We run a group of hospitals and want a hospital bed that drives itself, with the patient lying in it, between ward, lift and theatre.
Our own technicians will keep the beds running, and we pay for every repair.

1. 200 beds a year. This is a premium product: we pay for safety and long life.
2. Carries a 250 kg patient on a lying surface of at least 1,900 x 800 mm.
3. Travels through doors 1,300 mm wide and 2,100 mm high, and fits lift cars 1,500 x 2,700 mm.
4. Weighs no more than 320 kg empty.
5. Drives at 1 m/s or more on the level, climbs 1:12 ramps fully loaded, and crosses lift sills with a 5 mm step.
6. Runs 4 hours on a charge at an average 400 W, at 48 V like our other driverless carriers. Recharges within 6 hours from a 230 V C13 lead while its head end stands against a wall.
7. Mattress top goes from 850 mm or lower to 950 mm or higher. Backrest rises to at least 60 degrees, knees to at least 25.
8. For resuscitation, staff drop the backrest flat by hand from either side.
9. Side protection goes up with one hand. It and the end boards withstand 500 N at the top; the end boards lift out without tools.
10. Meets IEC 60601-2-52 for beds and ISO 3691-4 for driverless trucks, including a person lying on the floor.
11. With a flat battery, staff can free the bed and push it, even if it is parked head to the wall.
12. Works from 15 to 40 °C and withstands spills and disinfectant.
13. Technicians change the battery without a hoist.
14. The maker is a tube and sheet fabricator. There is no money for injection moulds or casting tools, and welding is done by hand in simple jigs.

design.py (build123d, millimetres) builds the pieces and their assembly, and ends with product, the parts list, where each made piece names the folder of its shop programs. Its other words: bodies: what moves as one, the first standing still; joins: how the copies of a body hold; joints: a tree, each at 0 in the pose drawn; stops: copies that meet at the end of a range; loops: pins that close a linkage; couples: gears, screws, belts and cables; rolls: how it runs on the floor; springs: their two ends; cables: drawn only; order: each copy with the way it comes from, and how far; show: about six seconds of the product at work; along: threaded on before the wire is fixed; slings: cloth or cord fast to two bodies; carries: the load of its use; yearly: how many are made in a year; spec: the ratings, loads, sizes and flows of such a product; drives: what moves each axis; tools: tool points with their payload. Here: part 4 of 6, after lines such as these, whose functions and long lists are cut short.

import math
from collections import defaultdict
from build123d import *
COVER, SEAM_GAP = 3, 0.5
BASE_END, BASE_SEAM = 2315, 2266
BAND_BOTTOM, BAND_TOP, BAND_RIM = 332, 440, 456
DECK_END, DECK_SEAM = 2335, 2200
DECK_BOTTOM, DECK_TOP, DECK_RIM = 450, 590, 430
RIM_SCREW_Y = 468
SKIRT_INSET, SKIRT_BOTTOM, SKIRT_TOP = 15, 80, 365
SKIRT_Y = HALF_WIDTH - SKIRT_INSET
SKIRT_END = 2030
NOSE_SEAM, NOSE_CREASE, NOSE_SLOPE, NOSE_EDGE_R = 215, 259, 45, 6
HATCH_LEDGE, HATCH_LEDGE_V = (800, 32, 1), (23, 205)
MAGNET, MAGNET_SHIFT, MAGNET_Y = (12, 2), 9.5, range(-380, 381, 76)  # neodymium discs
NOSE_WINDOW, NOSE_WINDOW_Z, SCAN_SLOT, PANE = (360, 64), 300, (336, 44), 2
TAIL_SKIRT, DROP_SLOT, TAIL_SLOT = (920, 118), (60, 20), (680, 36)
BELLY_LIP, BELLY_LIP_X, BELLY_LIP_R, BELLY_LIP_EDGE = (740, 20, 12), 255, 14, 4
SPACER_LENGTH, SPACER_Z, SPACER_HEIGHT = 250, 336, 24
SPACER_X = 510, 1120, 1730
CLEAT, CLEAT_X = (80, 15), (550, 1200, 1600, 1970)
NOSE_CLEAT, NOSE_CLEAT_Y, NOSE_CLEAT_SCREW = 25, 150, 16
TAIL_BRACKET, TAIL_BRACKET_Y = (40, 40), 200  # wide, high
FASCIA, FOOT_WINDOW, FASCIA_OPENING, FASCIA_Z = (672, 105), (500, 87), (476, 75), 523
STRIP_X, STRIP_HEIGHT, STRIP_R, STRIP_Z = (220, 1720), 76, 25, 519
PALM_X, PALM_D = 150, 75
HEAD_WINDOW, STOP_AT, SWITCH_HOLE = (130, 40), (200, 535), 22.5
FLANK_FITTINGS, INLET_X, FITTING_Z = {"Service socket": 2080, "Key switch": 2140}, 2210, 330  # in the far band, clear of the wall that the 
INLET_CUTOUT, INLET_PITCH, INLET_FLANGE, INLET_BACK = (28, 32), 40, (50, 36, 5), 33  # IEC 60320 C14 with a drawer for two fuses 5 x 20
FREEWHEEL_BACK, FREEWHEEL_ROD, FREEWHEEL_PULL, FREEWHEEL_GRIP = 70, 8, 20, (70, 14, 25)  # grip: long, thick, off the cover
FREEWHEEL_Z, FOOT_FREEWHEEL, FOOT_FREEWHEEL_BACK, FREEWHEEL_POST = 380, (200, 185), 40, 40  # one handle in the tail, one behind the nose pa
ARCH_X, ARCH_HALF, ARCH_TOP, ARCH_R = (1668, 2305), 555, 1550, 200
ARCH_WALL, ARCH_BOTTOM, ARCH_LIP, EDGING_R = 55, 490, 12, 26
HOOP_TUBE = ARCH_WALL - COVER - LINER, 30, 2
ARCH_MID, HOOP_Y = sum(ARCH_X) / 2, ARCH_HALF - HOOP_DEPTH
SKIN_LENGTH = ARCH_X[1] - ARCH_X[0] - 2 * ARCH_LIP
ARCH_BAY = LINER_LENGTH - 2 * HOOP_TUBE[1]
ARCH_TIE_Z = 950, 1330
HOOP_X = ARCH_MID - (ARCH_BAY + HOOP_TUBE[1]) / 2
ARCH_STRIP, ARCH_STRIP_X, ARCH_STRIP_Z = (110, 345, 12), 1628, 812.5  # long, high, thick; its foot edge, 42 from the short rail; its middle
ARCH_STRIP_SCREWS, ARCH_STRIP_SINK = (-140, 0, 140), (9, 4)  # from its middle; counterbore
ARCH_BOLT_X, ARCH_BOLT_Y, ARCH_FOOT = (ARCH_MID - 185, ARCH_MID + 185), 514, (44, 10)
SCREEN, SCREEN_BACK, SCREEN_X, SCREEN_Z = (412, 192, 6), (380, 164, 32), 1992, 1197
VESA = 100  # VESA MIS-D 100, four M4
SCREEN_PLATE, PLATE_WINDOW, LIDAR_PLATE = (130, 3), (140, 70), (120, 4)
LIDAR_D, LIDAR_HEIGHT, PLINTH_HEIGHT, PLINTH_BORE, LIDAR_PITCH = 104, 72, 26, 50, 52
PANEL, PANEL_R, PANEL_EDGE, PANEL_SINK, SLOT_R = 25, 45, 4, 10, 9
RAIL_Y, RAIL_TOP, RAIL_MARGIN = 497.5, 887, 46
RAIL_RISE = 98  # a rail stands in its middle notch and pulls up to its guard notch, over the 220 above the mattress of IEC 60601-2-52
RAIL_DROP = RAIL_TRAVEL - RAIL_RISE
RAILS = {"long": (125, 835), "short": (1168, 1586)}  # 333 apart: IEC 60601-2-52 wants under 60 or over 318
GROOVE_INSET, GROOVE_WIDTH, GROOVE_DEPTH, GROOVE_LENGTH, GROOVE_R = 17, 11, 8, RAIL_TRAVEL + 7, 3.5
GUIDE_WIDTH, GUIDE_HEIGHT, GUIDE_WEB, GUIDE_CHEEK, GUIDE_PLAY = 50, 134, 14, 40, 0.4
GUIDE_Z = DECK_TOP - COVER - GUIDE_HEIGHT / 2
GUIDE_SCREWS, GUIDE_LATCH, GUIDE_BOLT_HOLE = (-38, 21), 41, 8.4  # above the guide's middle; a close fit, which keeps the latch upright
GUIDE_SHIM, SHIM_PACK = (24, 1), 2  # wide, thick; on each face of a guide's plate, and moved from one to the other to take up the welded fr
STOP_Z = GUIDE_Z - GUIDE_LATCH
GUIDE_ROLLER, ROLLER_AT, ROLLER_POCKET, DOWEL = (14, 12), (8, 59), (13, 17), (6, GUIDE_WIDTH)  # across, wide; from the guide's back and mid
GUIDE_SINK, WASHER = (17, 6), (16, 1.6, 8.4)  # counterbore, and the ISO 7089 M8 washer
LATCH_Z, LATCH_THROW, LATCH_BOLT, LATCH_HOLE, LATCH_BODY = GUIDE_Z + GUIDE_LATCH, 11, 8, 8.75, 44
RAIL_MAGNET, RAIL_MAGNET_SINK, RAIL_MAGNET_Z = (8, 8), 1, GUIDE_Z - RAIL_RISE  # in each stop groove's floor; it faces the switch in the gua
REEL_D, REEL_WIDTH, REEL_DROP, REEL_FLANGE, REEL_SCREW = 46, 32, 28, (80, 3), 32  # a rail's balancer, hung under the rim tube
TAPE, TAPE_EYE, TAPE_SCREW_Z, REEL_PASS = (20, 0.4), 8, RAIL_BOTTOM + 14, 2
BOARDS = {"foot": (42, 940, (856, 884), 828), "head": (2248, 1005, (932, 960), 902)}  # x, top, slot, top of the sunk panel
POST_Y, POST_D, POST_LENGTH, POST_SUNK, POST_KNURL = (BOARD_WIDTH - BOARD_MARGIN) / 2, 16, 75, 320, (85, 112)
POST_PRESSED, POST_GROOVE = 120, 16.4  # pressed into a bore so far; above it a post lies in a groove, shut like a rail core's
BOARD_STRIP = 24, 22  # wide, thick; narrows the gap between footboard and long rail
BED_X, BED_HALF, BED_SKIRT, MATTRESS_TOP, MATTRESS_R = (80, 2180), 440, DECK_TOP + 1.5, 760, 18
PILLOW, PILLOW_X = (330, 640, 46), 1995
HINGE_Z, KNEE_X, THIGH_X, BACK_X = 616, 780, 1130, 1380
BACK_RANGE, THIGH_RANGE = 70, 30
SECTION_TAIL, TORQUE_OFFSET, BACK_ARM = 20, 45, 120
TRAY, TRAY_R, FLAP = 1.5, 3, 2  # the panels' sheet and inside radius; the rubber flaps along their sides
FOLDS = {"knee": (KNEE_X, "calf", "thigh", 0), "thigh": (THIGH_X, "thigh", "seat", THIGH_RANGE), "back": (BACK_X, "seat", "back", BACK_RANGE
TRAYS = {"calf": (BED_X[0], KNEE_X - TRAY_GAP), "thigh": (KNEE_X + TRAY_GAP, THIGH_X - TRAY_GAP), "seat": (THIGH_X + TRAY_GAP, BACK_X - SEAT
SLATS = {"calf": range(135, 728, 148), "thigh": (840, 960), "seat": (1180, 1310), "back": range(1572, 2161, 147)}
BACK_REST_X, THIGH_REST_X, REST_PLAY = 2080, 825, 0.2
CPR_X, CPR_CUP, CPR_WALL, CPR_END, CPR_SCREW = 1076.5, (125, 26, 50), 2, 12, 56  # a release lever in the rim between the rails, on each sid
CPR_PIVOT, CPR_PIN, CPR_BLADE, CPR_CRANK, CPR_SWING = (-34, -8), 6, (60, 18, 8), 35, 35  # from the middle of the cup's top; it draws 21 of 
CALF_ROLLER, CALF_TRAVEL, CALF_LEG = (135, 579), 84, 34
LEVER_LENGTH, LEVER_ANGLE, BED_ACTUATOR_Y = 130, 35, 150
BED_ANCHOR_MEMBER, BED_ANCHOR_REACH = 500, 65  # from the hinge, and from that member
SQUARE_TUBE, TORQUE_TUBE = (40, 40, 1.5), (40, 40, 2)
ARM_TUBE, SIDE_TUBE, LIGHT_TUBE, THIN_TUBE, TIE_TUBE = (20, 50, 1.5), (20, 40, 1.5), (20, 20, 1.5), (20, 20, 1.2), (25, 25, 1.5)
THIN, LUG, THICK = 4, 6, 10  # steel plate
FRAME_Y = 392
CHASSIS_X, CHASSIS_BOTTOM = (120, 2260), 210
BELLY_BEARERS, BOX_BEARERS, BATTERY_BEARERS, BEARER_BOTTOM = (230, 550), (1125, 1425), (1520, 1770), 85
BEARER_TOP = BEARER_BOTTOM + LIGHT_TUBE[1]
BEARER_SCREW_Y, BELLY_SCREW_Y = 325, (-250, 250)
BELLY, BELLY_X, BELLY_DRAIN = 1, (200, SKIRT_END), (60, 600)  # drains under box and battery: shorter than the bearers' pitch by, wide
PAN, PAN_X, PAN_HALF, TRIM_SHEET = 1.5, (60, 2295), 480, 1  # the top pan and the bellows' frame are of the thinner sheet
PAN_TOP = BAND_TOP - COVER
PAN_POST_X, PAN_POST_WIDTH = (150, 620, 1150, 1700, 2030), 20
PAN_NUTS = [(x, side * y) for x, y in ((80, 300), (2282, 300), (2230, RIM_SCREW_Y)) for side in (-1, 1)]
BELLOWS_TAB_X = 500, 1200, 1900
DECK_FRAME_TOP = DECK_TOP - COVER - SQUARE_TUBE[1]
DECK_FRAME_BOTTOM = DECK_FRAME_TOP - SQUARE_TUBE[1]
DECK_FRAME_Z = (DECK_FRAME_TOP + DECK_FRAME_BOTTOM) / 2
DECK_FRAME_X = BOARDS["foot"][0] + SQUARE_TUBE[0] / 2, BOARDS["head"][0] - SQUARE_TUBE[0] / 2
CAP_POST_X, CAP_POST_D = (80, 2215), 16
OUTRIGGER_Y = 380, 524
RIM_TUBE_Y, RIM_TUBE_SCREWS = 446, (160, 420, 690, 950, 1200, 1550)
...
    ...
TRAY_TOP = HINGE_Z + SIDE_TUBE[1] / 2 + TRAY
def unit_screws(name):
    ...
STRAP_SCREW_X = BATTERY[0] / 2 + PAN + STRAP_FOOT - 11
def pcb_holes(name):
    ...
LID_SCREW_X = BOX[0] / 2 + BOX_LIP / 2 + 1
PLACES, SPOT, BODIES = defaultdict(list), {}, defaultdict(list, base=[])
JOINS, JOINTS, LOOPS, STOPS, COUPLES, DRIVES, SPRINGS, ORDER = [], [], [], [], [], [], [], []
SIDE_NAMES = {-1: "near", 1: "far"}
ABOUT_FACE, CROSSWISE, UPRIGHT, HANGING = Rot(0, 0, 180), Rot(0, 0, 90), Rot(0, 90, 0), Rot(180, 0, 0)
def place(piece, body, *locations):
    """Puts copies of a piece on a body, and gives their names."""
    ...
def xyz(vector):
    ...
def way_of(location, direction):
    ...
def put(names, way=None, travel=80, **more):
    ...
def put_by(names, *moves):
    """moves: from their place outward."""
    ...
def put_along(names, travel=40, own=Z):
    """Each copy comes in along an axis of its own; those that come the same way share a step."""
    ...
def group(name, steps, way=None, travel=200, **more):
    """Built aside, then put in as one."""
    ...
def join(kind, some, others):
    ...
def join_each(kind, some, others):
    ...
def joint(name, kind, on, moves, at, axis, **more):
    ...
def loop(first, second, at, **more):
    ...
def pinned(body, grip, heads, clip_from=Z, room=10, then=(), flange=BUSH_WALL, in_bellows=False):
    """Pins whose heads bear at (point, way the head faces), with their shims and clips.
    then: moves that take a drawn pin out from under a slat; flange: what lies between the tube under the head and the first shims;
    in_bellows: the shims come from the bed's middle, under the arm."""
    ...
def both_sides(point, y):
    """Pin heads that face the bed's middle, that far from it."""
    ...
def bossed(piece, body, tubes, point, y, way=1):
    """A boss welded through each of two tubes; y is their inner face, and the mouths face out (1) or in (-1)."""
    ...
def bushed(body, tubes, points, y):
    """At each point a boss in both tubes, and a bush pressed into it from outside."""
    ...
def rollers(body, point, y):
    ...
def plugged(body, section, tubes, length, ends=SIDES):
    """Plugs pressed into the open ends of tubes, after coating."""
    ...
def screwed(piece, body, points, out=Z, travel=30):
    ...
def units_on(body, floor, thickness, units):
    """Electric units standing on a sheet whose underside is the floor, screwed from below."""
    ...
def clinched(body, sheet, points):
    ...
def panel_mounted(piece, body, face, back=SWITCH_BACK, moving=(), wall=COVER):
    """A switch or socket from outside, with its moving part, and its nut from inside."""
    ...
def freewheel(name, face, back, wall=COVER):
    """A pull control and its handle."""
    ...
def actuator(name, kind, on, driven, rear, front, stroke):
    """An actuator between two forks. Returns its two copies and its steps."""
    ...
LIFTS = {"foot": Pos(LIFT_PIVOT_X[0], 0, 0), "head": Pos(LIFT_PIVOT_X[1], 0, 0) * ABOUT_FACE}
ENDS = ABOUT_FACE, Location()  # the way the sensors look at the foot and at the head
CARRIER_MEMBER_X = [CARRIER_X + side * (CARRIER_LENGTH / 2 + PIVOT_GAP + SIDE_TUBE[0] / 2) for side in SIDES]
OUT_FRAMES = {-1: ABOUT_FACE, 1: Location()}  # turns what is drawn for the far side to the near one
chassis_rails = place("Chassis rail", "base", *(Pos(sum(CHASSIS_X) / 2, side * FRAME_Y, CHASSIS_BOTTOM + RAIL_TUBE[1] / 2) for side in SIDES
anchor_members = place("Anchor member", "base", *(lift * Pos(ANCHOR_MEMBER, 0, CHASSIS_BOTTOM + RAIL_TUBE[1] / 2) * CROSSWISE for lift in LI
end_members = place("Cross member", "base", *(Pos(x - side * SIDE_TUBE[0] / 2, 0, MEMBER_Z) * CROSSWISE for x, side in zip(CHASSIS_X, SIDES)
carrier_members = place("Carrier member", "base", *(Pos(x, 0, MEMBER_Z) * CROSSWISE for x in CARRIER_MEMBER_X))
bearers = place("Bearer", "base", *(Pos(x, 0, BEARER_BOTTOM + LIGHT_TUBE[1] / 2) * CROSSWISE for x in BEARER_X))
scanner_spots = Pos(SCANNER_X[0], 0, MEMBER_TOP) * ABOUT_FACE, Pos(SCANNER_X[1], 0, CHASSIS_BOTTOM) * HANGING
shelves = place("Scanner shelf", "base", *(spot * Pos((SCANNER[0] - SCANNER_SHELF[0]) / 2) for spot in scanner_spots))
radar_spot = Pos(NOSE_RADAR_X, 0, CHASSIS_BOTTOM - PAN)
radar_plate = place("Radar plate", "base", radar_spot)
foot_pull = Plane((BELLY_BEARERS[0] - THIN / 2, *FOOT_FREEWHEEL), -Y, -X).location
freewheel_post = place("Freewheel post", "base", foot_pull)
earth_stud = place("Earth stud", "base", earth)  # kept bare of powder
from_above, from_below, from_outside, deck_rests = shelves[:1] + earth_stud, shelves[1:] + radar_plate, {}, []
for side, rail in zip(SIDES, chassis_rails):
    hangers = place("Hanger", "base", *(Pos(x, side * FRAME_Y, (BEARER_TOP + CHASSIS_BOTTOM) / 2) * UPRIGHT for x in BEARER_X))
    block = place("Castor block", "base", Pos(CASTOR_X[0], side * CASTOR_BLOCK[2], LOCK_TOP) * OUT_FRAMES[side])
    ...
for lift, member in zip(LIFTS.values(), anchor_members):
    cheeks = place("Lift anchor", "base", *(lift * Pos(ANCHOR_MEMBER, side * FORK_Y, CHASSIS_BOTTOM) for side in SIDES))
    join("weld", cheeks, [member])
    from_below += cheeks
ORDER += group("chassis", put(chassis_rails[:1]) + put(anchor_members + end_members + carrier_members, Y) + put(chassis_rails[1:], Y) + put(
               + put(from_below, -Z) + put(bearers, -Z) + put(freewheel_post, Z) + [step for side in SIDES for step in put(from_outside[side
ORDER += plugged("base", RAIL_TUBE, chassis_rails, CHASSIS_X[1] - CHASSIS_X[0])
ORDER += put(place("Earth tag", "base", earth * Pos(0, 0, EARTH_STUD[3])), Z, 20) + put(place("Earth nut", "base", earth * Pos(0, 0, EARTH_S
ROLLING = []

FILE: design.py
def castor(kind, name, on, x, side, turned_round=False):
    floor = Pos(x, side * CASTOR_Y, 0) * Rot(0, 0, 180 * turned_round)
    hub = (floor * Pos(CASTOR_TRAIL, 0, CASTOR_D / 2)).position
    parts = place(f"{kind} stem", on, Pos(x, side * CASTOR_Y, CASTOR_HEIGHT)) + place(f"{kind} body", f"{name} swivel", floor)
    wheels = place(f"{kind} wheels", f"{name} wheel", seat(hub, Y))
    cap = place("Castor cap", f"{name} wheel", seat(hub + Y * side * (CASTOR_WIDTH / 2 - PANE), Y * side))
    join("glue", cap, wheels)
    joint(f"{name} swivel", "hinge", on, f"{name} swivel", (x, side * CASTOR_Y, CASTOR_HEIGHT - 25), Z)
    joint(f"{name} wheel", "hinge", f"{name} swivel", f"{name} wheel", hub, Y)
    ROLLING.append([f"{name} wheel", wheels[0]])
    return put(parts + wheels, -Z, 40) + put(cap, Y * side, 20)


for side, hand in SIDE_NAMES.items():
    ORDER += castor("Lock castor", f"{hand} foot castor", "base", CASTOR_X[0], side, turned_round=side > 0)
    body, frame = f"{hand} carrier", Pos(CARRIER_X, 0, CASTOR_HEIGHT) * OUT_FRAMES[side]
    carrier = place("Castor carrier", body, frame)
    ears = place("Carrier ear", body, *(frame * Pos(end * (CARRIER_LENGTH - LUG) / 2, CARRIER_PIVOT_Y) * CROSSWISE * HANGING for end in SIDES))
    bushes = place("Carrier bush", body, *(seat((CARRIER_X + end * CARRIER_LENGTH / 2, side * CARRIER_PIVOT_Y, CARRIER_PIVOT_Z), X * end) for end in SIDES))
    join("weld", ears, carrier)
    join_each("press", bushes, ears if side > 0 else ears[::-1])
    ORDER += group(body, put(carrier) + put(ears, -Z) + put_along(bushes, 15), -Z)
    ORDER += pinned("base", LUG_GRIP, [((x + end * SIDE_TUBE[0] / 2, side * CARRIER_PIVOT_Y, CARRIER_PIVOT_Z), X * end) for x, end in zip(CARRIER_MEMBER_X, SIDES)], -Z, flange=0)
    feet = [Vector(CARRIER_X + end * SPRING_PITCH / 2, side * SPRING_Y, CARRIER_TOP) for end in SIDES]
    coils, rods = place("Carrier spring", body, *map(Pos, feet)), place("Spring rod", body, *map(Pos, feet))
    SPRINGS += [{"copy": coil, "from": [body, xyz(foot)], "to": ["base", xyz(foot + Z * SPRING_LENGTH)]} for coil, foot in zip(coils, feet)]
    ORDER += put(coils, Y * side) + put(rods, Z, 120)
    joint(body, "hinge", "base", body, (CARRIER_X, side * CARRIER_PIVOT_Y, CARRIER_PIVOT_Z), X * side, range=list(CARRIER_RANGE))
    STOPS.append({"joint": body, "at": CARRIER_RANGE[1], "between": [carrier[0], chassis_rails[side > 0]]})
    for ordinal, x in zip(("first", "second"), CASTOR_X[1:]):
        ORDER += castor("Castor", f"{hand} {ordinal} castor", body, x, side)

# ---------------------------------------------------------------- drop sensors, and the radar and freewheel handle in the nose
ORDER += put(place("Nose radar", "base", radar_spot * CROSSWISE * HANGING), -Z) + screwed("Screw M4x8", "base", [(radar_spot * Pos(*hole, PAN)).position for hole in nose_radar_screws()])
ORDER += freewheel("foot freewheel", foot_pull, FOOT_FREEWHEEL_BACK, THIN)
for x, end in zip(DROP_X, ENDS):
    for side in SIDES:
        spot = Plane((x, side * DROP_Y, CHASSIS_BOTTOM - DROP_SINK), way_of(end * Rot(0, DROP_TILT, 0), X), Y * -side).location
        ORDER += put(place("Drop sensor", "base", spot), -Z) + screwed("Screw M4x8", "base", [(spot * Pos(*hole, -PAN)).position for hole in unit_screws("Drop sensor")], Y * side)

# ---------------------------------------------------------------- drive modules and wheels
for side, hand in SIDE_NAMES.items():
    wheel, rotor, out = f"{hand} wheel", f"{hand} rotor", Y * side
    axis = Plane((WHEEL_X, 0, WHEEL_D / 2), X * -side, out).location
    at = lambda s, x=0, y=0, axis=axis: axis * Pos(x, y, s)
    flange, bearing_ys = GEARBOX_FACE - GEARBOX_LENGTH, (BEARING_Y, BEARING_Y + BEARING_WIDTH + SLEEVE)
    housing, axle = place("Hub housing", "base", at(HOUSING_START)), place("Axle", wheel, at(SOCKET_START))
    outers, inners = place("Bearing outer ring", "base", *map(at, bearing_ys)), place("Bearing inner ring", wheel, *map(at, bearing_ys))
    spacer = place("Outer sleeve", "base", at(BEARING_Y + BEARING_WIDTH))
    sleeves = place("Inner sleeve", wheel, at(BEARING_Y + BEARING_WIDTH), at(HOUSING_END))
    cap, seal = place("Hub cap", "base", at(HOUSING_END)), place("Shaft seal", "base", at(HOUSING_END + HUB_CAP - SEAL_WIDTH))
    bracket = place("Drive plate", "base", at(GEARBOX_FACE))
    gearbox = place("Gearbox", "base", at(GEARBOX_FACE)) + place("Gearbox output", wheel, at(GEARBOX_FACE)) + place("Gearbox input", rotor, at(flange))
    motor = place("Motor stator", "base", at(flange)) + place("Motor rotor", rotor, at(flange))
    through = place("Screw M6x100", "base", *(at(HOUSING_END + HUB_CAP - HUB_CAP_SINK, x, y) for x, y in bolt_circle()))
    motor_screws = place("Screw M5x16", "base", *(at(flange - MOTOR_FLANGE, x, y) * Rot(180) for x, y in bolt_circle()))
    bolts = place("Screw M8x16", "base", *(at(HOUSING_START, x, DRIVE_BOLT_RISE) for x in DRIVE_BOLT_X))
    key = place("Axle key", wheel, at(SOCKET_START + KEY_Z, AXLE_D / 2 - AXLE_KEY[2]))
    rim = place("Wheel rim", wheel, at(WHEEL_FACE - WHEEL_WIDTH))
    tyres = place("Tyre", wheel, at(WHEEL_FACE - WHEEL_WIDTH), at(WHEEL_FACE - TYRE_WIDTH))
    washer, end_screw = place("Hub washer", wheel, at(WEB_Y + WEB)), place("Screw M8x20", wheel, at(WEB_Y + WEB + 3))
    cover = place("Wheel disc", wheel, at(WHEEL_FACE - COVER))
    join("press", inners, axle)
    join("press", outers, housing)
    join("press", seal, cap)
    join("glue", tyres, rim)
    join("glue", cover, rim)  # pads of mushroom tape, so it pulls off for the hub screw
    ORDER += group(f"{hand} drive", put(housing) + put(axle, -out, 120) + put([outers[0], inners[0]], out) + put(spacer + sleeves[:1], out) + put([outers[1], inners[1]], out)
                   + put(sleeves[1:], out) + put(cap, out) + put(seal, out) + put(bracket, -out) + put(gearbox, -out) + put(through, out, 110) + put(motor, -out)
                   + put(motor_screws, -out, 25) + put(key, way_of(axis, X), 20), out, 300)
    ORDER += put(bolts, out, 25) + group(wheel, put(rim) + put(tyres[:1], -out) + put(tyres[1:], out), out, 100) + put(washer, out, 20) + put(end_screw, out, 30) + put(cover, out, 20)
    joint(wheel, "hinge", "base", wheel, at(BEARING_Y + BEARING_WIDTH + SLEEVE / 2).position, Y)
    joint(rotor, "hinge", "base", rotor, at(flange - MOTOR_FLANGE).position, Y)
    COUPLES.append({"follows": rotor, "drive": wheel, "ratio": GEARBOX_RATIO, "between": [gearbox[2], gearbox[1]], "unit": True})
    DRIVES.append({"joint": wheel, "by": motor, "rated": 34, "peak": 70, "speed": 600, "brake": True})  # 1.27 N m x 30 x 0.9; 3000 rpm / 30
    ROLLING.append([wheel, *tyres])

# ---------------------------------------------------------------- battery, control box and scanners
# Service: raise the deck, if need be from a service pack in the far flank's socket, and peel off the bellows' lower edge. The box lid then lifts off, and two
# people slide the battery by its handles over the box and out between the scissors.
floor, thickness = Vector(BATTERY_X, 0, BEARER_TOP), BATTERY_TRAY[2]
battery_tray = place("Battery tray", "base", Pos(floor))
strap_spots = [floor + Vector(way * STRAP_SCREW_X, side * STRAP_Y) for side in SIDES for way in SIDES]
ORDER += group("battery tray", put(battery_tray) + clinched("base", battery_tray, strap_spots) + units_on("base", floor, thickness, ON_BATTERY_TRAY), Z, 260)
ORDER += screwed("Tapping screw", "base", [(x, side * BEARER_SCREW_Y, BEARER_TOP + thickness) for x in BATTERY_BEARERS for side in SIDES])
battery = place("Battery", "base", Pos(floor + Z * thickness))
straps = place("Battery strap", "base", *(Pos(floor + Vector(0, side * STRAP_Y, thickness)) for side in SIDES))
ORDER += put(battery, Z, 260) + put(straps, Z, 260) + screwed("Screw M5x8", "base", [spot + Z * (thickness + PAN) for spot in strap_spots])

floor = Vector(BOX_X, 0, BEARER_TOP)
box = place("Control box", "base", Pos(floor))
lid_spots = [floor + Vector(side * LID_SCREW_X, y, BOX[2]) for side in SIDES for y in LID_SCREW_Y]
board_spots = [floor + Vector(x + dx, y + dy) for name, (_, (x, y)) in PCBS.items() for dx, dy in pcb_holes(name)]
standoffs = place("Standoff", "base", *map(Pos, board_spots))
boards = [place(name, "base", Pos(floor + Vector(x, y, BOARD_STANDOFF)))[0] for name, (_, (x, y)) in PCBS.items()]
grommets = place("Grommet", "base", *(seat(floor + Vector(side * (BOX[0] - BOX_WALL) / 2, y, BOX_PORT_Z), X * side) for side, y in BOX_PORTS))
join("press", standoffs, box)
ORDER += group("control box", put(box) + clinched("base", box, [spot - Z * BOX_WALL for spot in lid_spots]) + put(standoffs, -Z, 20) + put_along(grommets, 20)
               + units_on("base", floor, BOX_WALL, IN_BOX) + put(boards, Z, 120) + screwed("Screw M3x8", "base", [spot + Z * (BOARD_STANDOFF + PCB) for spot in board_spots]), Z, 260)
ORDER += screwed("Tapping screw", "base", [(x, side * BEARER_SCREW_Y, BEARER_TOP + BOX_WALL) for x in BOX_BEARERS for side in SIDES])
ORDER += put(place("Box lid", "base", Pos(floor + Z * BOX[2])), Z, 200) + screwed("Screw M5x8", "base", [spot + Z * BOX_WALL for spot in lid_spots])

ORDER += put_along(place("Safety scanner", "base", *(spot * Pos(0, 0, THIN) for spot in scanner_spots)), 80)
for spot in scanner_spots:
    ORDER += screwed("Screw M4x10", "base", [(spot * Pos(SCANNER_SCREW[0], side * SCANNER_SCREW[1])).position for side in SIDES], way_of(spot, -Z))

# ---------------------------------------------------------------- scissor lifts
LIFT_EYES = Vector(ANCHOR_EYE[0], 0, ANCHOR_EYE[1]), (Pos(0, 0, LOW_PIN_Z) * Rot(0, -ARM_ANGLE, 0) * Pos(PUSH_EYE[0], 0, PUSH_EYE[1])).position
LIFT_LENGTH = (LIFT_EYES[1] - LIFT_EYES[0]).length - STROKE_SPARE
upper_pins, upper_rollers = [], []

for end, lift in LIFTS.items():
    inner, outer = f"{end} inner arms", f"{end} outer arms"
    rising, falling = lift * Pos(0, 0, LOW_PIN_Z) * Rot(0, -ARM_ANGLE, 0), lift * Pos(0, 0, HIGH_PIN_Z) * Rot(0, ARM_ANGLE, 0)
    low_pivot, cross, high_roller = ((rising * Pos(s)).position for s in (0, ARM / 2, ARM))
    high_pivot, low_roller = falling.position, (falling * Pos(ARM)).position
    inner_arms = place("Inner arm", inner, *(rising * Pos(ARM / 2, side * (INNER_Y + ARM_TUBE[0] / 2)) for side in SIDES))
    outer_arms = place("Outer arm", outer, *(falling * Pos(ARM / 2, side * (OUTER_Y + ARM_TUBE[0] / 2)) for side in SIDES))
    inner_ties = place("Inner tie", inner, rising * Pos(ARM_TIE) * CROSSWISE) + place("Push tie", inner, rising * Pos(PUSH_TIE) * CROSSWISE)
    outer_ties = place("Outer tie", outer, *(falling * Pos(s) * CROSSWISE for s in (ARM_TIE, LOW_TIE)))
    lugs = place("Push lug", inner, *(rising * Pos(PUSH_TIE, side * FORK_Y) for side in SIDES))
    join("weld", inner_ties, inner_arms)
    join("weld", outer_ties, outer_arms)
    join("weld", lugs, inner_ties[1:])
    inner_bushes = bushed(inner, inner_arms, (low_pivot, cross, high_roller), INNER_Y)
    outer_bushes = put_along(bossed("Pin boss", outer, outer_arms, cross, OUTER_Y, -1), 30) + bushed(outer, outer_arms, (high_pivot, low_roller), OUTER_Y)
    across = way_of(lift, Y)
    steps = group(outer, put(outer_arms[:1]) + put(outer_ties, across) + put(outer_arms[1:], across) + outer_bushes + plugged(outer, ARM_TUBE, outer_arms, ARM + 2 * ARM_TAIL))
    steps += group(inner, put(inner_arms[:1]) + put(inner_ties, across) + put(inner_arms[1:], across) + put(lugs, way_of(rising, -X)) + inner_bushes
                   + plugged(inner, ARM_TUBE, inner_arms, ARM + 2 * ARM_TAIL), way_of(rising, X), 720)
    pair, pins = actuator(f"{end} lift", "Lift", "base", inner, *((lift * Pos(eye)).position for eye in LIFT_EYES), LIFT_STROKE)
    ORDER += put(pair, Z, 300) + pins[0]
    ORDER += group(f"{end} scissor", steps + pinned(outer, CROSS_GRIP, both_sides(cross, INNER_Y)), Z) + pins[1]
    ORDER += pinned("base", LUG_GRIP, both_sides(low_pivot, INNER_Y))
    ORDER += put_along(rollers(outer, low_roller, TRACK_Y), 10) + pinned(outer, LUG_GRIP, both_sides(low_roller, OUTER_Y), room=60)
    floats = end == "head"
    upper_pins += pinned(outer if floats else "deck", LUG_GRIP, both_sides(high_pivot, OUTER_Y), -Z, 60, [X * -42], in_bellows=True)
    upper_pins += pinned(inner, LUG_GRIP, both_sides(high_roller, INNER_Y), -Z, in_bellows=True)
    upper_rollers += rollers(inner, high_roller, OUTER_Y) + (rollers(outer, high_pivot, TRACK_Y) if floats else [])
    joint(f"{end} scissor", "hinge", "base", inner, low_pivot, way_of(lift, -Y))
    joint(f"{end} cross", "hinge", inner, outer, cross, Y)
    loop("base", outer, low_roller, type="slot", along=[1, 0, 0])
    loop("deck", outer, high_pivot, **({"type": "slot", "along": [1, 0, 0]} if floats else {}))
    loop("deck", inner, high_roller, type="slot", along=[1, 0, 0])
    # Each gives 10 kN x 0.39 at the bottom of the lift. The two run in step, 7.8 kN against the 3.8 kN of deck and patient; the brake is the self-locking screw
    DRIVES.append({"joint": "lift", "by": pair, "rated": 3900, "peak": 3900, "speed": 14, "brake": True})
joint("lift", "slide", "base", "deck", (sum(LIFT_PIVOT_X) / 2, 0, DECK_BOTTOM), Z, range=[0, LIFT_TRAVEL])

# ---------------------------------------------------------------- base covers
belly_floor = Vector(0, 0, BEARER_BOTTOM - BELLY)
belly = place("Belly pan", "base", Pos(belly_floor))
steps = put(belly) + units_on("base", belly_floor, BELLY, [("Side radar", x, side * RADAR_Y) for x in RADAR_X for side in SIDES])
steps += put(place("Belly lip", "base", Plane(belly_floor + X * BELLY_LIP_X, -Y, -X).location), -Z, 30) + screwed("Tapping screw", "base", [(x, y, BEARER_BOTTOM) for x, y in lip_screws()])
ORDER += group("belly pan", steps, -Z, 130) + put(place("Head belly pan", "base", Pos(belly_floor)), -Z, 30)
top_pan = place("Top pan", "base", Pos(0, 0, PAN_TOP - TRIM_SHEET))
ORDER += group("top pan", put(top_pan) + clinched("base", top_pan, [(x, y, PAN_TOP - TRIM_SHEET) for x, y in PAN_NUTS]), Z, 100)
inlet_face = side_face(band_y, 1, INLET_X, FITTING_Z).location
fittings = [step for piece, x in FLANK_FITTINGS.items() for step in panel_mounted(piece, "base", side_face(band_y, 1, x, FITTING_Z).location)]
fittings += put_along(place("Mains inlet", "base", inlet_face), 20, -Z) + put_along(place("Screw M3x8", "base", *(inlet_face * Pos(end * INLET_PITCH / 2) for end in SIDES)), 20)
for side, hand in SIDE_NAMES.items():
    band = place(f"{hand.capitalize()} band", "base", Location())
    skirt = place("Skirt side", "base", Plane(((NOSE_SEAM + SKIRT_END) / 2, side * (SKIRT_Y - COVER), (SKIRT_BOTTOM + SKIRT_TOP) / 2), X * -side, Y * side).location)
    spacers = place("Skirt spacer", "base", *(Pos(x, side * SKIRT_Y, SPACER_Z) * OUT_FRAMES[side] for x in SPACER_X))
    cleats = place("Skirt cleat", "base", *(Pos(x, y, BEARER_BOTTOM + CLEAT[1] / 2) for x, y in cleat_spots() if y * side > 0))
    join("glue", spacers, band + skirt)  # solvent cement, here and wherever ABS meets ABS
    join("glue", cleats, skirt)
    antenna = place("Wi-Fi antenna", "base", Plane((ANTENNA_X, side * (SKIRT_Y - COVER), ANTENNA_Z), X * side, Y * -side).location)
    join("glue", antenna, skirt)  # its own foam tape
    ORDER += group(f"{hand} side cover", put(band) + put(spacers, Y * -side, 100) + put(skirt, Y * -side, 100) + put(cleats + antenna, Y * -side) + fittings * (side > 0), Y * side, 120)

band_foot, nose = place("Band foot cap", "base", Location()), place("Nose", "base", Location())
nose_spacer = place("Skirt spacer", "base", Pos(SKIRT_INSET, 0, SPACER_Z) * CROSSWISE)
ledges = place("Panel ledge", "base", *(nose_slope().location * Pos(v, 0, -COVER - HATCH_LEDGE[2]) for v in HATCH_LEDGE_V))
bezel = place("Scanner bezel", "base", Plane((SKIRT_INSET, 0, NOSE_WINDOW_Z), -Y, -X).location)
cleats = place("Nose cleat", "base", *(Pos(NOSE_FOOT_X, side * NOSE_CLEAT_Y, BEARER_BOTTOM) * Rot(0, 0, -90) for side in SIDES))
join("glue", ledges + cleats + bezel + nose_spacer, nose)
join("glue", nose_spacer, band_foot)
ORDER += group("nose", put(nose) + put(ledges, -nose_slope().z_dir, 40) + put(cleats, X, 60) + put(bezel + nose_spacer, -X, 30) + put(band_foot, -X, 120), -X, 240)
panel = place("Nose panel", "base", nose_slope().location * Pos(0, 0, MAGNET[1] - COVER))
magnets = []
for ledge, v, way in zip(ledges, HATCH_LEDGE_V, (1, -1)):
    magnets += place("Magnet", "base", *(nose_slope().location * Pos(v + way * MAGNET_SHIFT, y, -COVER) for y in MAGNET_Y))
    join("magnet", magnets[-len(MAGNET_Y):], [ledge])
join("glue", magnets, panel)
ORDER += group("nose panel", put(panel) + put(magnets, -nose_slope().z_dir, 10), nose_slope().z_dir, 40)

tail = Pos(BASE_END, 0, 0) * ABOUT_FACE
band_head = place("Band head cap", "base", tail)
tail_skirt = place("Tail skirt", "base", tail * cap_face("band head", 0, SKIRT_BOTTOM + TAIL_SKIRT[1] / 2).offset(-2 * COVER).location)
tail_pull = tail * cap_face("band head", 0, FREEWHEEL_Z).location
brackets = place("Tail bracket", "base", *(tail * Pos(0, side * TAIL_BRACKET_Y) for side in SIDES))
join("glue", tail_skirt + brackets, band_head)
ORDER += group("tail", put(band_head) + put(tail_skirt + brackets, -X, 60) + freewheel("freewheel", tail_pull, FREEWHEEL_BACK), X, 100)
ORDER += screwed("Screw M4x10", "base", [(x, side * RIM_SCREW_Y, BAND_TOP) for x in PAN_POST_X for side in SIDES]) + screwed("Screw M5x8", "base", [(x, y, BAND_TOP) for x, y in PAN_NUTS])
ORDER += screwed("Tapping screw", "base", [(x, y, belly_floor.Z) for x, y in belly_screws()] + [(TAIL_SCREW_X, side * TAIL_BRACKET_Y, CHASSIS_BOTTOM - COVER) for side in SIDES], -Z)
bellows = place("Lift guard bellows", "base", Pos(0, 0, PAN_TOP))
join("glue", bellows, top_pan)  # hook and loop tape
ORDER += put(bellows, Z, 100)

# ---------------------------------------------------------------- deck frame, MIG welded in a jig
SECTION_FRAMES = {"back": Pos(BACK_X, 0, HINGE_Z), "thigh": Pos(THIGH_X, 0, HINGE_Z) * ABOUT_FACE}
SLAT_Z = TRAY_TOP - TRAY - LIGHT_TUBE[1] / 2

deck_rails = place("Deck rail", "deck", *(Pos(sum(DECK_FRAME_X) / 2, side * FRAME_Y, DECK_FRAME_Z) for side in SIDES))
socket_members = place("Socket member", "deck", *(Pos(board[0], sum(SOCKET_MEMBER_Y) / 2, DECK_FRAME_Z) * CROSSWISE for board in BOARDS.values()))
anchor_spots = [frame * Pos(-BED_ANCHOR_MEMBER, 0, DECK_FRAME_Z - HINGE_Z) for frame in SECTION_FRAMES.values()]
deck_members = place("Deck member", "deck", *(spot * CROSSWISE for spot in anchor_spots))
camera_spots = [Pos(x, 0, DECK_FRAME_BOTTOM) * end for x, end in zip(CAMERA_X, ENDS)]
camera_plates = place("Camera plate", "deck", *(spot * Pos(-CAMERA_REACH, 0, -THIN) for spot in camera_spots))
deck_shelf = place("Deck shelf", "deck", Pos(DECK_SHELF_X, 0, DECK_FRAME_BOTTOM - PAN))
join("weld", socket_members + deck_members, deck_rails)
join_each("weld", camera_plates, socket_members)
join("weld", deck_shelf, deck_members[1:])
from_above, from_below, from_outside, seat_plates, outriggers, back_stops, rim_tubes = [], camera_plates + deck_shelf, {}, [], [], [], []
for side, rail in zip(SIDES, deck_rails):
    under = place("Pivot lug", "deck", Pos(LIFT_PIVOT_X[0], side * (TRACK_Y + LUG / 2), DECK_FRAME_BOTTOM) * HANGING)
    under += place("Float track", "deck", Pos(LIFT_PIVOT_X[1] + FLOAT / 2, side * (TRACK_Y + LUG / 2), DECK_FRAME_BOTTOM) * HANGING)
    under += place("Lift track", "deck", *(Pos(0, side * (OUTER_Y + LUG / 2), DECK_FRAME_BOTTOM) * lift * Pos(SPAN) * HANGING for lift in LIFTS.values()))
    seat_plates += place("Seat plate", "deck", Pos((THIGH_X + BACK_X) / 2, side * (OUTER_Y + LUG / 2), DECK_FRAME_TOP))
    on_top = seat_plates[-1:] + place("Calf track", "deck", Pos(CALF_ROLLER[0], side * (TRACK_Y + LUG / 2), DECK_FRAME_TOP) * ABOUT_FACE)
    on_top += place("Cap post", "deck", *(Pos(x, side * FRAME_Y, DECK_FRAME_TOP) for x in CAP_POST_X))
    outriggers += place("Outrigger", "deck", *(Pos(x, side * sum(OUTRIGGER_Y) / 2, DECK_FRAME_TOP + SQUARE_TUBE[1] / 2) * OUT_FRAMES[side] * CROSSWISE for x in ARCH_BOLT_X))
    back_stops += place("Back stop", "deck", Plane((BACK_REST_X - LUG / 2, side * FRAME_Y, DECK_FRAME_TOP + BACK_STOP[1] / 2), Y, X).location)
    back_stops += place("Thigh stop", "deck", Pos(THIGH_REST_X, 0, DECK_FRAME_TOP) * OUT_FRAMES[side])
    on_top += outriggers[-2:] + back_stops[-2:]
    from_outside[side] = place("Guide plate", "deck", *(Pos(x - way * (SHIM_PACK + LUG / 2), 0, 0) * OUT_FRAMES[side] for _, x, way in guide_ends()))
    rim_tubes += place("Rim tube", "deck", Pos(sum(RIM_TUBE_X) / 2, side * RIM_TUBE_Y, RIM_TUBE_BOTTOM + LIGHT_TUBE[1] / 2))
    join("weld", under + on_top + from_outside[side], [rail])
    join("weld", from_outside[side], rim_tubes[-1:])
    from_above += on_top
    from_below += under
for (x, *_), member in zip(BOARDS.values(), socket_members):
    sockets = place("Board socket", "deck", Pos(x, -POST_Y, DECK_FRAME_BOTTOM))
    sockets += place("Slotted socket", "deck", Pos(x, POST_Y, DECK_FRAME_BOTTOM + SOCKET_LENGTH / 2) * CROSSWISE * UPRIGHT)
    join("weld", sockets, [member])
    from_above += sockets
for spot, member in zip(anchor_spots, deck_members):
    cheeks = place("Bed anchor", "deck", *(spot * Pos(0, BED_ACTUATOR_Y + side * FORK_Y) for side in SIDES))
    join("weld", cheeks, [member])
    from_above += cheeks
seat_slats = place("Seat slat", "deck", *(Pos(x, 0, HINGE_Z) * CROSSWISE for x in SLATS["seat"]))
join("weld", seat_slats, seat_plates)
DECK = group("deck frame", put(deck_rails[:1]) + put(deck_members, Y) + put(deck_rails[1:], Y) + put(socket_members, Z) + put(from_above, Z, 100) + put(from_below, -Z)
             + put(seat_slats, Z) + [step for side in SIDES for step in put(from_outside[side], Y * side)] + put(rim_tubes, Z))
DECK += plugged("deck", SQUARE_TUBE, socket_members, SOCKET_MEMBER_Y[1] - SOCKET_MEMBER_Y[0], [-1]) + plugged("deck", SQUARE_TUBE, outriggers, OUTRIGGER_Y[1] - OUTRIGGER_Y[0], [-1])
DECK += plugged("deck", LIGHT_TUBE, rim_tubes, RIM_TUBE_X[1] - RIM_TUBE_X[0])

tapes = {}
for side, hand in SIDE_NAMES.items():
    for which, x in zip(RAILS, REEL_X):
        name, eye, kind = f"{hand} {which} rail", Vector(x, side * (RAIL_Y - PANEL / 2), TAPE_SCREW_Z), which.capitalize()
        reel = place(f"{kind} rail balancer", "deck", Pos(x, side * RIM_TUBE_Y, RIM_TUBE_BOTTOM) * OUT_FRAMES[side])
        tapes[name] = place(f"{kind} rail balancer tape", name, Pos(eye) * OUT_FRAMES[side])
        SPRINGS.append({"copy": tapes[name][0], "from": [name, xyz(eye)], "to": ["deck", xyz(eye + Z * TAPE_LENGTH)]})
        DECK += put(reel + tapes[name], -Z) + screwed("Tapping screw", "deck", [(x + end * REEL_SCREW, side * RIM_TUBE_Y, RIM_TUBE_BOTTOM - REEL_FLANGE[1]) for end in SIDES], -Z)

for side, hand in SIDE_NAMES.items():
    cup, lever = Pos(CPR_X, side * CPR_Y, DECK_TOP - COVER), f"{hand} CPR lever"
    pair = place("CPR lever base", "deck", cup) + place("CPR lever", lever, cup * Pos(CPR_PIVOT[0], 0, CPR_PIVOT[1]))
    joint(lever, "hinge", "deck", lever, SPOT[pair[1]].position, -Y, range=[0, CPR_SWING], holds_by=pair)
    DECK += put(pair, Y * side) + screwed("Long tapping screw", "deck", [(cup * Pos(end * CPR_SCREW, side * CPR_CUP[1] / 2, -LIGHT_TUBE[1] / 2)).position for end in SIDES], Y * side, 50)

bellows_frame = place("Bellows frame", "deck", Pos(0, 0, DECK_FRAME_BOTTOM - TRIM_SHEET))
join("glue", bellows, bellows_frame)
DECK += put(bellows_frame, -Z) + screwed("Tapping screw", "deck", [(x, side * FRAME_Y, DECK_FRAME_BOTTOM - TRIM_SHEET) for x in BELLOWS_TAB_X for side in SIDES], -Z)
DECK += put(place("Depth camera", "deck", *(spot * Pos(0, 0, CAMERA_Z - DECK_FRAME_BOTTOM) for spot in camera_spots)), -Z)
DECK += screwed("Screw M3x8", "deck", [(spot * Pos(CAMERA_SCREW[0], side * CAMERA_SCREW[1])).position for spot in camera_spots for side in SIDES])
DECK += units_on("deck", Vector(DECK_SHELF_X, 0, DECK_FRAME_BOTTOM - PAN), PAN, ON_DECK_SHELF) + put_along(upper_rollers, 10, -Z)

# ---------------------------------------------------------------- rail guides, surround and side rails
latches = defaultdict(dict)
for side, hand in SIDE_NAMES.items():
    for rail, x, way in guide_ends():
        spot, name = Plane((x, side * RAIL_Y, GUIDE_Z), X * way, Z).location, f"{hand} {rail} {'foot' if way > 0 else 'head'} latch"
        guide, axles = place("Rail guide", "deck", spot), [(spot * Pos(ROLLER_AT[0], 0, end * ROLLER_AT[1])).position for end in SIDES]
        wheels = place("Guide roller", "deck", *(seat(axle - Y * GUIDE_ROLLER[1] / 2, Y) for axle in axles))
        dowels = place("Dowel 6x50", "deck", *(seat(axle - Y * DOWEL[1] / 2, Y) for axle in axles))
        join("press", dowels, guide)
        switch = place("Rail switch", "deck", seat((RAILS[rail][1] - GROOVE_INSET, side * (RAIL_Y - GUIDE_WIDTH / 2), GUIDE_Z), Y * -side)) if way < 0 else []
        shims = place("Guide shim", "deck", *(spot * Plane.YZ.offset(-start - (k + 0.5) * GUIDE_SHIM[1]).location for start in (0, SHIM_PACK + LUG) for k in range(SHIM_PACK // GUIDE_SHIM[1])))
        latch = spot * Pos(-LUG - 2 * SHIM_PACK, 0, GUIDE_LATCH)
        pair = place("Rail latch", "deck", latch) + place("Rail latch bolt", name, latch)
        latches[side, rail][name] = pair[1]
        joint(name, "slide", "deck", name, latch.position, X * -way, range=[0, LATCH_THROW], holds_by=pair)
        seats = [seat((spot * Pos(GUIDE_WEB - GUIDE_SINK[1], 0, z)).position, X * way) for z in GUIDE_SCREWS]
        bolts = [place(piece, "deck", at * Pos(0, 0, WASHER[1]))[0] for piece, at in zip(("Screw M8x20", "Screw M8x30"), seats)]
        DECK += [step for shim in shims for step in put([shim], Y * side, 40)] + group(guide[0].lower(), put(guide) + put(wheels, X * -way, 20) + put(dowels, Y, 60) + put_along(switch, 20), Y * side, 60)
        DECK += put_by(pair, X * -way * 38, Z * 80) + put_along(place("Washer M8", "deck", *seats), 60) + put_along(bolts, 80)

surrounds = []
for side, hand in SIDE_NAMES.items():
    surround = place(f"{hand.capitalize()} deck side", "deck", Location())
    strip = place("Bumper strip", "deck", side_face(deck_y, side, sum(STRIP_X) / 2, STRIP_Z).location)
    palm = place("Stop disc", "deck", side_face(deck_y, side, PALM_X, STRIP_Z).location)
    join("glue", strip + palm, surround)
    surrounds += surround
    DECK += group(f"{hand} surround", put(surround) + put_along(strip + palm, 20), Z, 160)
deck_foot = place("Deck foot cap", "deck", Location())
fascia = place("Fascia", "deck", cap_face("deck foot", 0, FASCIA_Z).location)
window = place("Foot window", "deck", cap_face("deck foot", 0, FASCIA_Z).offset(PANE).location)
join("glue", fascia, deck_foot + window)
DECK += group("foot surround", put(deck_foot) + put_along(fascia, 20) + put_along(window, 20), Z, 160)
head = Pos(DECK_END, 0, 0) * ABOUT_FACE
deck_head = place("Deck head cap", "deck", head)
window = place("Head window", "deck", head * cap_face("deck head", 0, CAMERA_Z).location)
join("glue", window, deck_head)
DECK += group("head surround", put(deck_head) + put_along(window, 50) + panel_mounted("Stop button", "deck", head * cap_face("deck head", *STOP_AT).location), X, 160)
DECK += screwed("Tapping screw", "deck", [(x, side * RIM_TUBE_Y, DECK_TOP) for x in RIM_TUBE_SCREWS[:-1] for side in SIDES])
DECK += screwed("Screw M5x10", "deck", [(x, side * FRAME_Y, DECK_TOP) for x in CAP_POST_X for side in SIDES])
DECK += put(place("Deck floor", "deck", Pos(0, 0, DECK_TOP)), Z) + screwed("Tapping screw", "deck", [(x, y, DECK_TOP + FLOOR) for x, y in floor_screws()])
safety_edge = place("Safety edge", "deck", Pos(0, 0, DECK_BOTTOM))
join("glue", safety_edge, surrounds + deck_foot + deck_head)
DECK += put(safety_edge, -Z, 30)

for side, hand in SIDE_NAMES.items():
    for which, (start, end) in RAILS.items():
        name, bolts = f"{hand} {which} rail", list(latches[side, which].values())
        spot = Plane(((start + end) / 2, side * RAIL_Y, 0), X * -side, Y * side).location
        rail = place(f"{which.capitalize()} rail", name, spot)
        stops = place("Screw M6x20", "deck", *(seat((x, side * (RAIL_Y - GUIDE_WIDTH / 2), STOP_Z), Y * -side) for x in (start + GROOVE_INSET, end - GROOVE_INSET)))
        joint(name, "slide", "deck", name, ((start + end) / 2, side * RAIL_Y, GUIDE_Z), -Z, range=[-RAIL_RISE, RAIL_DROP], after=dict.fromkeys(latches[side, which], LATCH_THROW), holds_by=[bolts[1], rail[0]])
        STOPS += [{"joint": name, "at": at, "between": rail + stops[1:]} for at in (-RAIL_RISE, RAIL_DROP)]
        aside = {bolt: xyz(way_of(SPOT[bolt], -X) * LATCH_THROW) for bolt in bolts}
        core, inlay = (place(f"{which.capitalize()} rail {piece}", name, spot) for piece in ("core", "inlay"))
        join("weld", inlay, rail)
        magnet_y = RAIL_Y - PANEL / 2 + GROOVE_DEPTH + RAIL_MAGNET_SINK + RAIL_MAGNET[1]
        magnets = place("Rail magnet", name, *(seat((x, side * magnet_y, RAIL_MAGNET_Z), Y * -side) for x in (start + GROOVE_INSET, end - GROOVE_INSET)))  # one at each end, so that a rail fits either side
        join("press", magnets, rail)
        DECK += group(name, put(rail) + put(core, Y * -side, 30) + put(inlay, Y * -side, 30) + put_along(magnets, 30), Z, 250, aside=aside)
        DECK += put_along(stops, 30) + screwed("Tapping screw", name, [SPOT[tapes[name][0]].position - Y * side * TAPE[1]], Y * -side)
NEAR_LATCHES, FAR_LATCHES = ([name for which in RAILS for name in latches[side, which]] for side in SIDES)
NEAR_RAILS, FAR_RAILS = ([f"{hand} {which} rail" for which in RAILS] for hand in SIDE_NAMES.values())

# ---------------------------------------------------------------- mattress frames
BED_EYES = Vector(BED_ANCHOR_REACH - BED_ANCHOR_MEMBER, BED_ACTUATOR_Y, DECK_FRAME_Z - HINGE_Z), Vector(LEVER_EYE[0], BED_ACTUATOR_Y, LEVER_EYE[1])
BED_LENGTH = (BED_EYES[1] - BED_EYES[0]).length - STROKE_SPARE
KNEE = Vector(KNEE_X, 0, HINGE_Z)
for (which, frame), name, piece, top, speed in zip(SECTION_FRAMES.items(), ("backrest", "knee"), ("Back arm", "Thigh side"), (BACK_RANGE, THIGH_RANGE), (3, 2)):
    sides = place(piece, which, *(Pos(sum(SECTION_SPANS[which]) / 2, side * (INNER_Y + SIDE_TUBE[0] / 2), HINGE_Z) for side in SIDES))
    torque_tube = place("Torque tube", which, frame * Pos(TORQUE_OFFSET) * CROSSWISE)
    slats = place("Back slat" if which == "back" else "Inner slat", which, *(Pos(x, 0, SLAT_Z) * CROSSWISE for x in SLATS[which]))
    levers = place("Lever", which, *(frame * Pos(0, BED_ACTUATOR_Y + side * FORK_Y) for side in SIDES))
    steps, slat_sides = put(sides[:1]) + put(torque_tube, Y) + put(sides[1:], Y), sides
    if which == "back":
        slat_sides = place("Back side", which, *(Pos(sum(BACK_SIDE_X) / 2, side * (BACK_SIDE_Y + SIDE_TUBE[1] / 2), SLAT_Z) * Rot(90, 0, 0) for side in SIDES))
        join_each("weld", slat_sides, sides)
        steps += put(slat_sides, Z)
    join("weld", torque_tube, sides)
    join("weld", slats, slat_sides)
    join("weld", levers, torque_tube)
    steps += put(slats, Z) + put(levers, -Z) + bushed(which, sides, (frame.position, KNEE)[:1 + (which == "thigh")], INNER_Y)
    steps += plugged(which, SIDE_TUBE, sides, SECTION_SPANS[which][1] - SECTION_SPANS[which][0])
    steps += plugged(which, SIDE_TUBE, slat_sides, BACK_SIDE_X[1] - BACK_SIDE_X[0]) if which == "back" else []
    DECK += group(f"{which} frame", steps, way_of(frame, X) + Z, 200)
    DECK += pinned("deck", LUG_GRIP, both_sides(frame.position, INNER_Y))
    joint(name, "hinge", "deck", which, frame.position, way_of(frame, -Y), range=[0, top])
    pair, pins = actuator(name, "Bed", "deck", which, *((frame * Pos(eye)).position for eye in BED_EYES), BED_STROKE)
    DECK += put(pair, -Z, 120) + pins[0] + pins[1]
    DRIVES.append({"joint": name, "by": pair, "rated": 600, "peak": 600, "speed": speed, "brake": True})  # 6 kN on a lever of 0.1 m; the brake is the self-locking screw

STOPS.append({"joint": "lift", "at": 0, "between": [deck_rails[0], deck_rests[0]]})
STOPS += [{"joint": "backrest", "at": 0, "between": ["Back side-1", back_stops[0]]}, {"joint": "knee", "at": 0, "between": ["Thigh side-1", back_stops[1]]}]

calf_roller = Vector(CALF_ROLLER[0], 0, CALF_ROLLER[1])
sides = place("Calf side", "calf", *(Pos(sum(SECTION_SPANS["calf"]) / 2, side * (OUTER_Y + SIDE_TUBE[0] / 2), HINGE_Z) for side in SIDES))
slats = place("Outer slat", "calf", *(Pos(x, 0, SLAT_Z) * CROSSWISE for x in SLATS["calf"]))
legs = place("Calf leg", "calf", *(Pos(calf_roller + Y * side * (OUTER_Y + SIDE_TUBE[0] / 2)) * UPRIGHT for side in SIDES))
join("weld", slats, sides)
join_each("weld", legs, sides)
fittings = put_along(bossed("Pin boss", "calf", sides, KNEE, OUTER_Y, -1), 30) + bushed("calf", legs, [calf_roller], OUTER_Y)
fittings += plugged("calf", SIDE_TUBE, sides, SECTION_SPANS["calf"][1] - SECTION_SPANS["calf"][0])
DECK += group("calf frame", put(sides[:1]) + put(slats, Y) + put(sides[1:], Y) + put(legs, -Z) + fittings, Z, 120)
DECK += pinned("calf", CROSS_GRIP, both_sides(KNEE, INNER_Y)) + put_along(rollers("calf", calf_roller, TRACK_Y), 10) + pinned("calf", LUG_GRIP, both_sides(calf_roller, OUTER_Y), X, 40, [X * 80])
joint("calf", "hinge", "thigh", "calf", KNEE, Y)
loop("deck", "calf", calf_roller, type="slot", along=[1, 0, 0])

# ---------------------------------------------------------------- arch: a TIG welded frame under bonded skins
arch = Pos(ARCH_MID, 0, 0)
ARCH_ENDS = arch, arch * ABOUT_FACE
hoops = place("Arch hoop", "deck", *(end * Pos(-(ARCH_BAY + HOOP_TUBE[1]) / 2) for end in ARCH_ENDS))
between = place("Arch tie", "deck", *(arch * Pos(0, side * HOOP_Y, z) for side in SIDES for z in ARCH_TIE_Z))
between += place("Arch foot", "deck", *(end * Pos(0, HOOP_Y, DECK_TOP) for end in ARCH_ENDS))
screen_back = ARCH_HALF - SCREEN_BACK[2]
between += place("Screen plate", "deck", Plane((ARCH_MID, SCREEN_PLATE[1] - screen_back, SCREEN_Z), X, -Y).location)
lidar_floor = ARCH_TOP - COVER - LIDAR_PLATE[1]
lidar_plate = place("Lidar plate", "deck", arch * Pos(0, 0, lidar_floor))
skins = place("Near arch skin", "deck", ARCH_ENDS[0]) + place("Far arch skin", "deck", ARCH_ENDS[1])
liner = place("Arch liner", "deck", arch)
edgings = place("Arch edging", "deck", *(end * Pos(-SKIN_LENGTH / 2) for end in ARCH_ENDS))
trims = place("Arch trim", "deck", *(end * Pos(-SKIN_LENGTH / 2) for end in ARCH_ENDS))
strips = place("Arch strip", "deck", *(Plane((ARCH_STRIP_X + ARCH_STRIP[0] / 2, side * (ARCH_HALF - ARCH_WALL), ARCH_STRIP_Z), X, Y * -side).location for side in SIDES))
strip_screws = place("Long tapping screw", "deck", *(SPOT[name] * Pos(HOOP_X - ARCH_STRIP_X - ARCH_STRIP[0] / 2, y, ARCH_STRIP[2] - ARCH_STRIP_SINK[1]) for name in strips for y in ARCH_STRIP_SCREWS))
join("weld", between + lidar_plate, hoops)
join("glue", skins, hoops)  # elastic adhesive, here and on the trims
join("glue", liner, hoops)  # mushroom tape, so with the strips unscrewed it pulls off for the screen, the lidar and their cables
join("glue", edgings, skins)
join_each("glue", trims, edgings)
steps = group("arch frame", put(hoops[:1]) + put(between + lidar_plate, X) + put(hoops[1:], X))
steps += [step for side, skin in zip(SIDES, skins) for step in put([skin], Y * side + Z, 100)]
steps += put(place("Touch screen", "deck", Plane((SCREEN_X, -ARCH_HALF, SCREEN_Z), X, -Y).location), -Y, 50)
steps += screwed("Screw M4x10", "deck", [(SCREEN_X + x, SCREEN_PLATE[1] - screen_back, SCREEN_Z + z) for x, z in corners_of(VESA, VESA)], Y)
steps += put(place("Lidar plinth", "deck", arch * Pos(0, 0, ARCH_TOP - COVER)), Z) + put(place("Lidar", "deck", arch * Pos(0, 0, ARCH_TOP + PLINTH_HEIGHT)), Z)
steps += screwed("Screw M5x40", "deck", [(ARCH_MID + x, y, lidar_floor) for x, y in corners_of(LIDAR_PITCH, LIDAR_PITCH)], -Z, 50)
DECK += put(place("Arch spacer", "deck", *(Pos(x, side * ARCH_BOLT_Y, DECK_TOP - COVER) for x in ARCH_BOLT_X for side in SIDES)), Z, 20)
DECK += group("arch", steps + put(liner, -Z, 980) + put_along(edgings, 50, -X) + put_along(trims, 30, -X) + put_along(strips, 60) + put_along(strip_screws, 60), Z, 200)
DECK += screwed("Screw M8x16", "deck", [(x, side * ARCH_BOLT_Y, DECK_TOP - COVER - SQUARE_TUBE[2]) for x in ARCH_BOLT_X for side in SIDES], -Z, 140)
ORDER += group("deck", DECK, Z, 220) + upper_pins

# ---------------------------------------------------------------- panels, mattress and boards
PANEL_BODIES, lengths = {which: which for which in TRAYS} | {"seat": "deck"}, {}
for which, body in PANEL_BODIES.items():
    panel = place(f"{which.capitalize()} panel", body, Pos(sum(TRAYS[which]) / 2, 0, 0))
    if which == "seat":
        ORDER += put(panel, Z, 300)
    else:
        flaps = place(f"{which.capitalize()} flap", body, *(Pos(0, side * (BED_HALF - FLAP / 2)) for side in SIDES))
        join("glue", flaps, panel)  # elastic adhesive
        ORDER += group(f"{which} panel", put(panel) + put(flaps[:1], -Y, 20) + put(flaps[1:], Y, 20), Z, 300)
    ORDER += screwed("Tapping screw", body, [(x, y, TRAY_TOP) for x, y in tray_screws(which)])
    lengths[which] = place(f"{which.capitalize()} mattress", body, Location())
    join("glue", lengths[which], panel)  # hook and loop tape
mattress, SLINGS = [name for some in lengths.values() for name in some], [[bellows[0], "base", "deck"]]
for which, (_, first, second, _) in FOLDS.items():
    fold = place(f"Mattress {which} fold", PANEL_BODIES[first], Location())
    join("glue", fold, lengths[first] + lengths[second])  # the cover runs on
    SLINGS.append([*fold, PANEL_BODIES[first], PANEL_BODIES[second]])
    mattress += fold
pillow = place("Pillow", "back", Pos(PILLOW_X, 0, MATTRESS_TOP))
join("glue", pillow, lengths["back"])  # hook and loop tape
ORDER += put(mattress, Z, 300) + put(pillow, Z, 200)
for (end, (x, *_)), body in zip(BOARDS.items(), ("footboard", "deck")):
    board = place(f"{end.capitalize()}board", body, Plane((x, 0, 0), Y, X).location)
    posts = place("Board post", body, *(Pos(x, side * POST_Y, DECK_TOP) for side in SIDES))
    inlays = place("Board inlay", body, *(SPOT[board[0]] * Pos(side * POST_Y, DECK_TOP + (POST_PRESSED + POST_SUNK) / 2) for side in SIDES))
    strips = place("Footboard strip", body, *(SPOT[board[0]] * Pos(0, 0, (PANEL + BOARD_STRIP[1]) / 2) * Rot(0, turn, 0) for turn in (0, 180))) if end == "foot" else []
    join("press", posts, board)
    join("weld", inlays + strips, board)
    ORDER += group(f"{end}board", put(board) + put(posts, -Z, POST_SUNK + 10) + put(inlays, -X, 30) + put(strips, X, 40) * (end == "foot"), Z, 100)
joint("footboard", "slide", "deck", "footboard", (BOARDS["foot"][0], POST_Y, DECK_TOP), Z, range=[0, POST_LENGTH + 5], loose=True)
join("rests", board, deck_head)  # the headboard stands in its sockets and lifts out like the footboard


# ================================================================ cables: all
def run(start, *moves):
    """The corners of a cable's way. A move is a point, or names the coordinates that change; r gives a corner its own radius."""
    corners = [(Vector(start), None)]
    for move in moves:
        last = corners[-1][0]
        corners.append((Vector(move.get("x", last.X), move.get("y", last.Y), move.get("z", last.Z)), move.get("r")) if isinstance(move, dict) else (Vector(move), None))
    return corners


def to(**coordinates):
    return coordinates


def cable(diameter, *legs, finish="black rubber"):
    """legs: (body, corners), tied to that body. Every corner is rounded to three diameters; one on no body hangs free."""
    corners = [(body, *corner) for body, some in legs for corner in some]
    ways = [(b[1] - a[1]).normalized() for a, b in zip(corners, corners[1:])]
    through = [[corners[0][0], xyz(corners[0][1]), xyz(ways[0])]]
    for (body, point, radius), before, after in zip(corners[1:], ways, ways[1:]):
        if not body:
            continue
        reach = max(4, (radius or 3 * diameter) * math.tan(math.radians(before.get_angle(after)) / 2))
        for spot, way in ((point - before * reach, before), (point + after * reach, after)):
            if (spot - Vector(*through[-1][1])).length > 2:
                through.append([body, xyz(spot), xyz(way)])
    CABLES.append({"d": diameter, "finish": finish, "through": [*through, [corners[-1][0], xyz(corners[-1][1]), xyz(ways[-1])]]})


def plug(copy, y=0, x=0):
    """A socket in the row on top of an electric unit."""
    return (SPOT[copy] * Pos(x, y, UNITS[copy.rsplit("-", 1)[0]][2])).position


def socket(board, name, x=0):
    return (SPOT[f"{board}-1"] * Pos(*SOCKETS[board][name], PCB) * Pos(x)).position


def terminal(row, number):
    """One of the nine terminals in each of the safety controller's two rows."""
    return plug(GUARD, row * TERMINAL_ROW, (number - 4) * TERMINAL_PITCH)


def onto(point, z):
    """The last two moves of a cable that comes over at that height and drops into its socket."""
    return Vector(point.X, point.Y, z), point


def link(diameter, start, end, z, body="base"):
    cable(diameter, (body, run(start, to(z=z), *onto(end, z))))


def leave(start, z, port, slot):
    """The first corners of a cable that rises from its socket and leaves the control box by one of seven places in a grommet."""
    side, y = BOX_PORTS[port]
    across, up = GROMMET_SLOTS[slot]
    spot = Vector(BOX_X + side * BOX[0] / 2, y + (-across if y < 0 else across), BEARER_TOP + BOX_PORT_Z + up)
    return start, to(z=z), spot - X * side * 16, spot + X * side * 16


def into_actuator(copy, body, *way):
    """The last corner lies behind the rear eye, so the lead only flexes as the actuator swings."""
    corner, gland = ((SPOT[copy] * Pos(x, WORM_MOTOR_Y)).position for x in (-3 * ACTUATOR_LEAD, WORM_BOX[0]))
    cable(ACTUATOR_LEAD, ("deck" if "Bed" in copy else "base", run(*way, corner)), (body, run(gland)))

def up_the_scissor(diameter, start, y, end, z):
    """Tied along the head lift's arms. It crosses over on the middle pivot's axis in a wide, free bow that keeps its length and opens as the deck rises."""
    lift = LIFTS["head"] * Pos(0, -y)
    rising, falling = lift * Pos(0, 0, LOW_PIN_Z) * Rot(0, -ARM_ANGLE, 0), lift * Pos(0, 0, HIGH_PIN_Z) * Rot(0, ARM_ANGLE, 0)
    on = lambda arm_frame, s, up: (arm_frame * Pos(s, 0, up)).position
    angle = math.radians(ARM_ANGLE)
    back, bow = LIFT_PIVOT_X[1] + WRAP, ARM / 2 - BOW * math.tan(angle)
    turn, bow_r = on(rising, bow, -BOW), BOW / (1 - math.sin(angle))
    cable(diameter, ("base", run(*start, to(x=HEAD_LANES_X, y=y, z=LANE_Z), to(x=back), to(z=LOW_PIN_Z + 0.8 * WRAP))),
          ("head inner arms", run(on(rising, ARM_TIE + WRAP, WRAP), on(rising, ARM / 2 - BOW_TIE, -BOW), to(x=turn.X, z=turn.Z, r=bow_r))),
          (None, run(on(falling, bow, BOW))),
          ("head outer arms", run(on(falling, ARM / 2 - BOW_TIE, BOW), on(falling, ARM_TIE + WRAP, -WRAP))),
          ("deck", run((back, y, HIGH_PIN_Z - 0.8 * WRAP), to(z=z), to(x=end.X), *onto(end, z))))
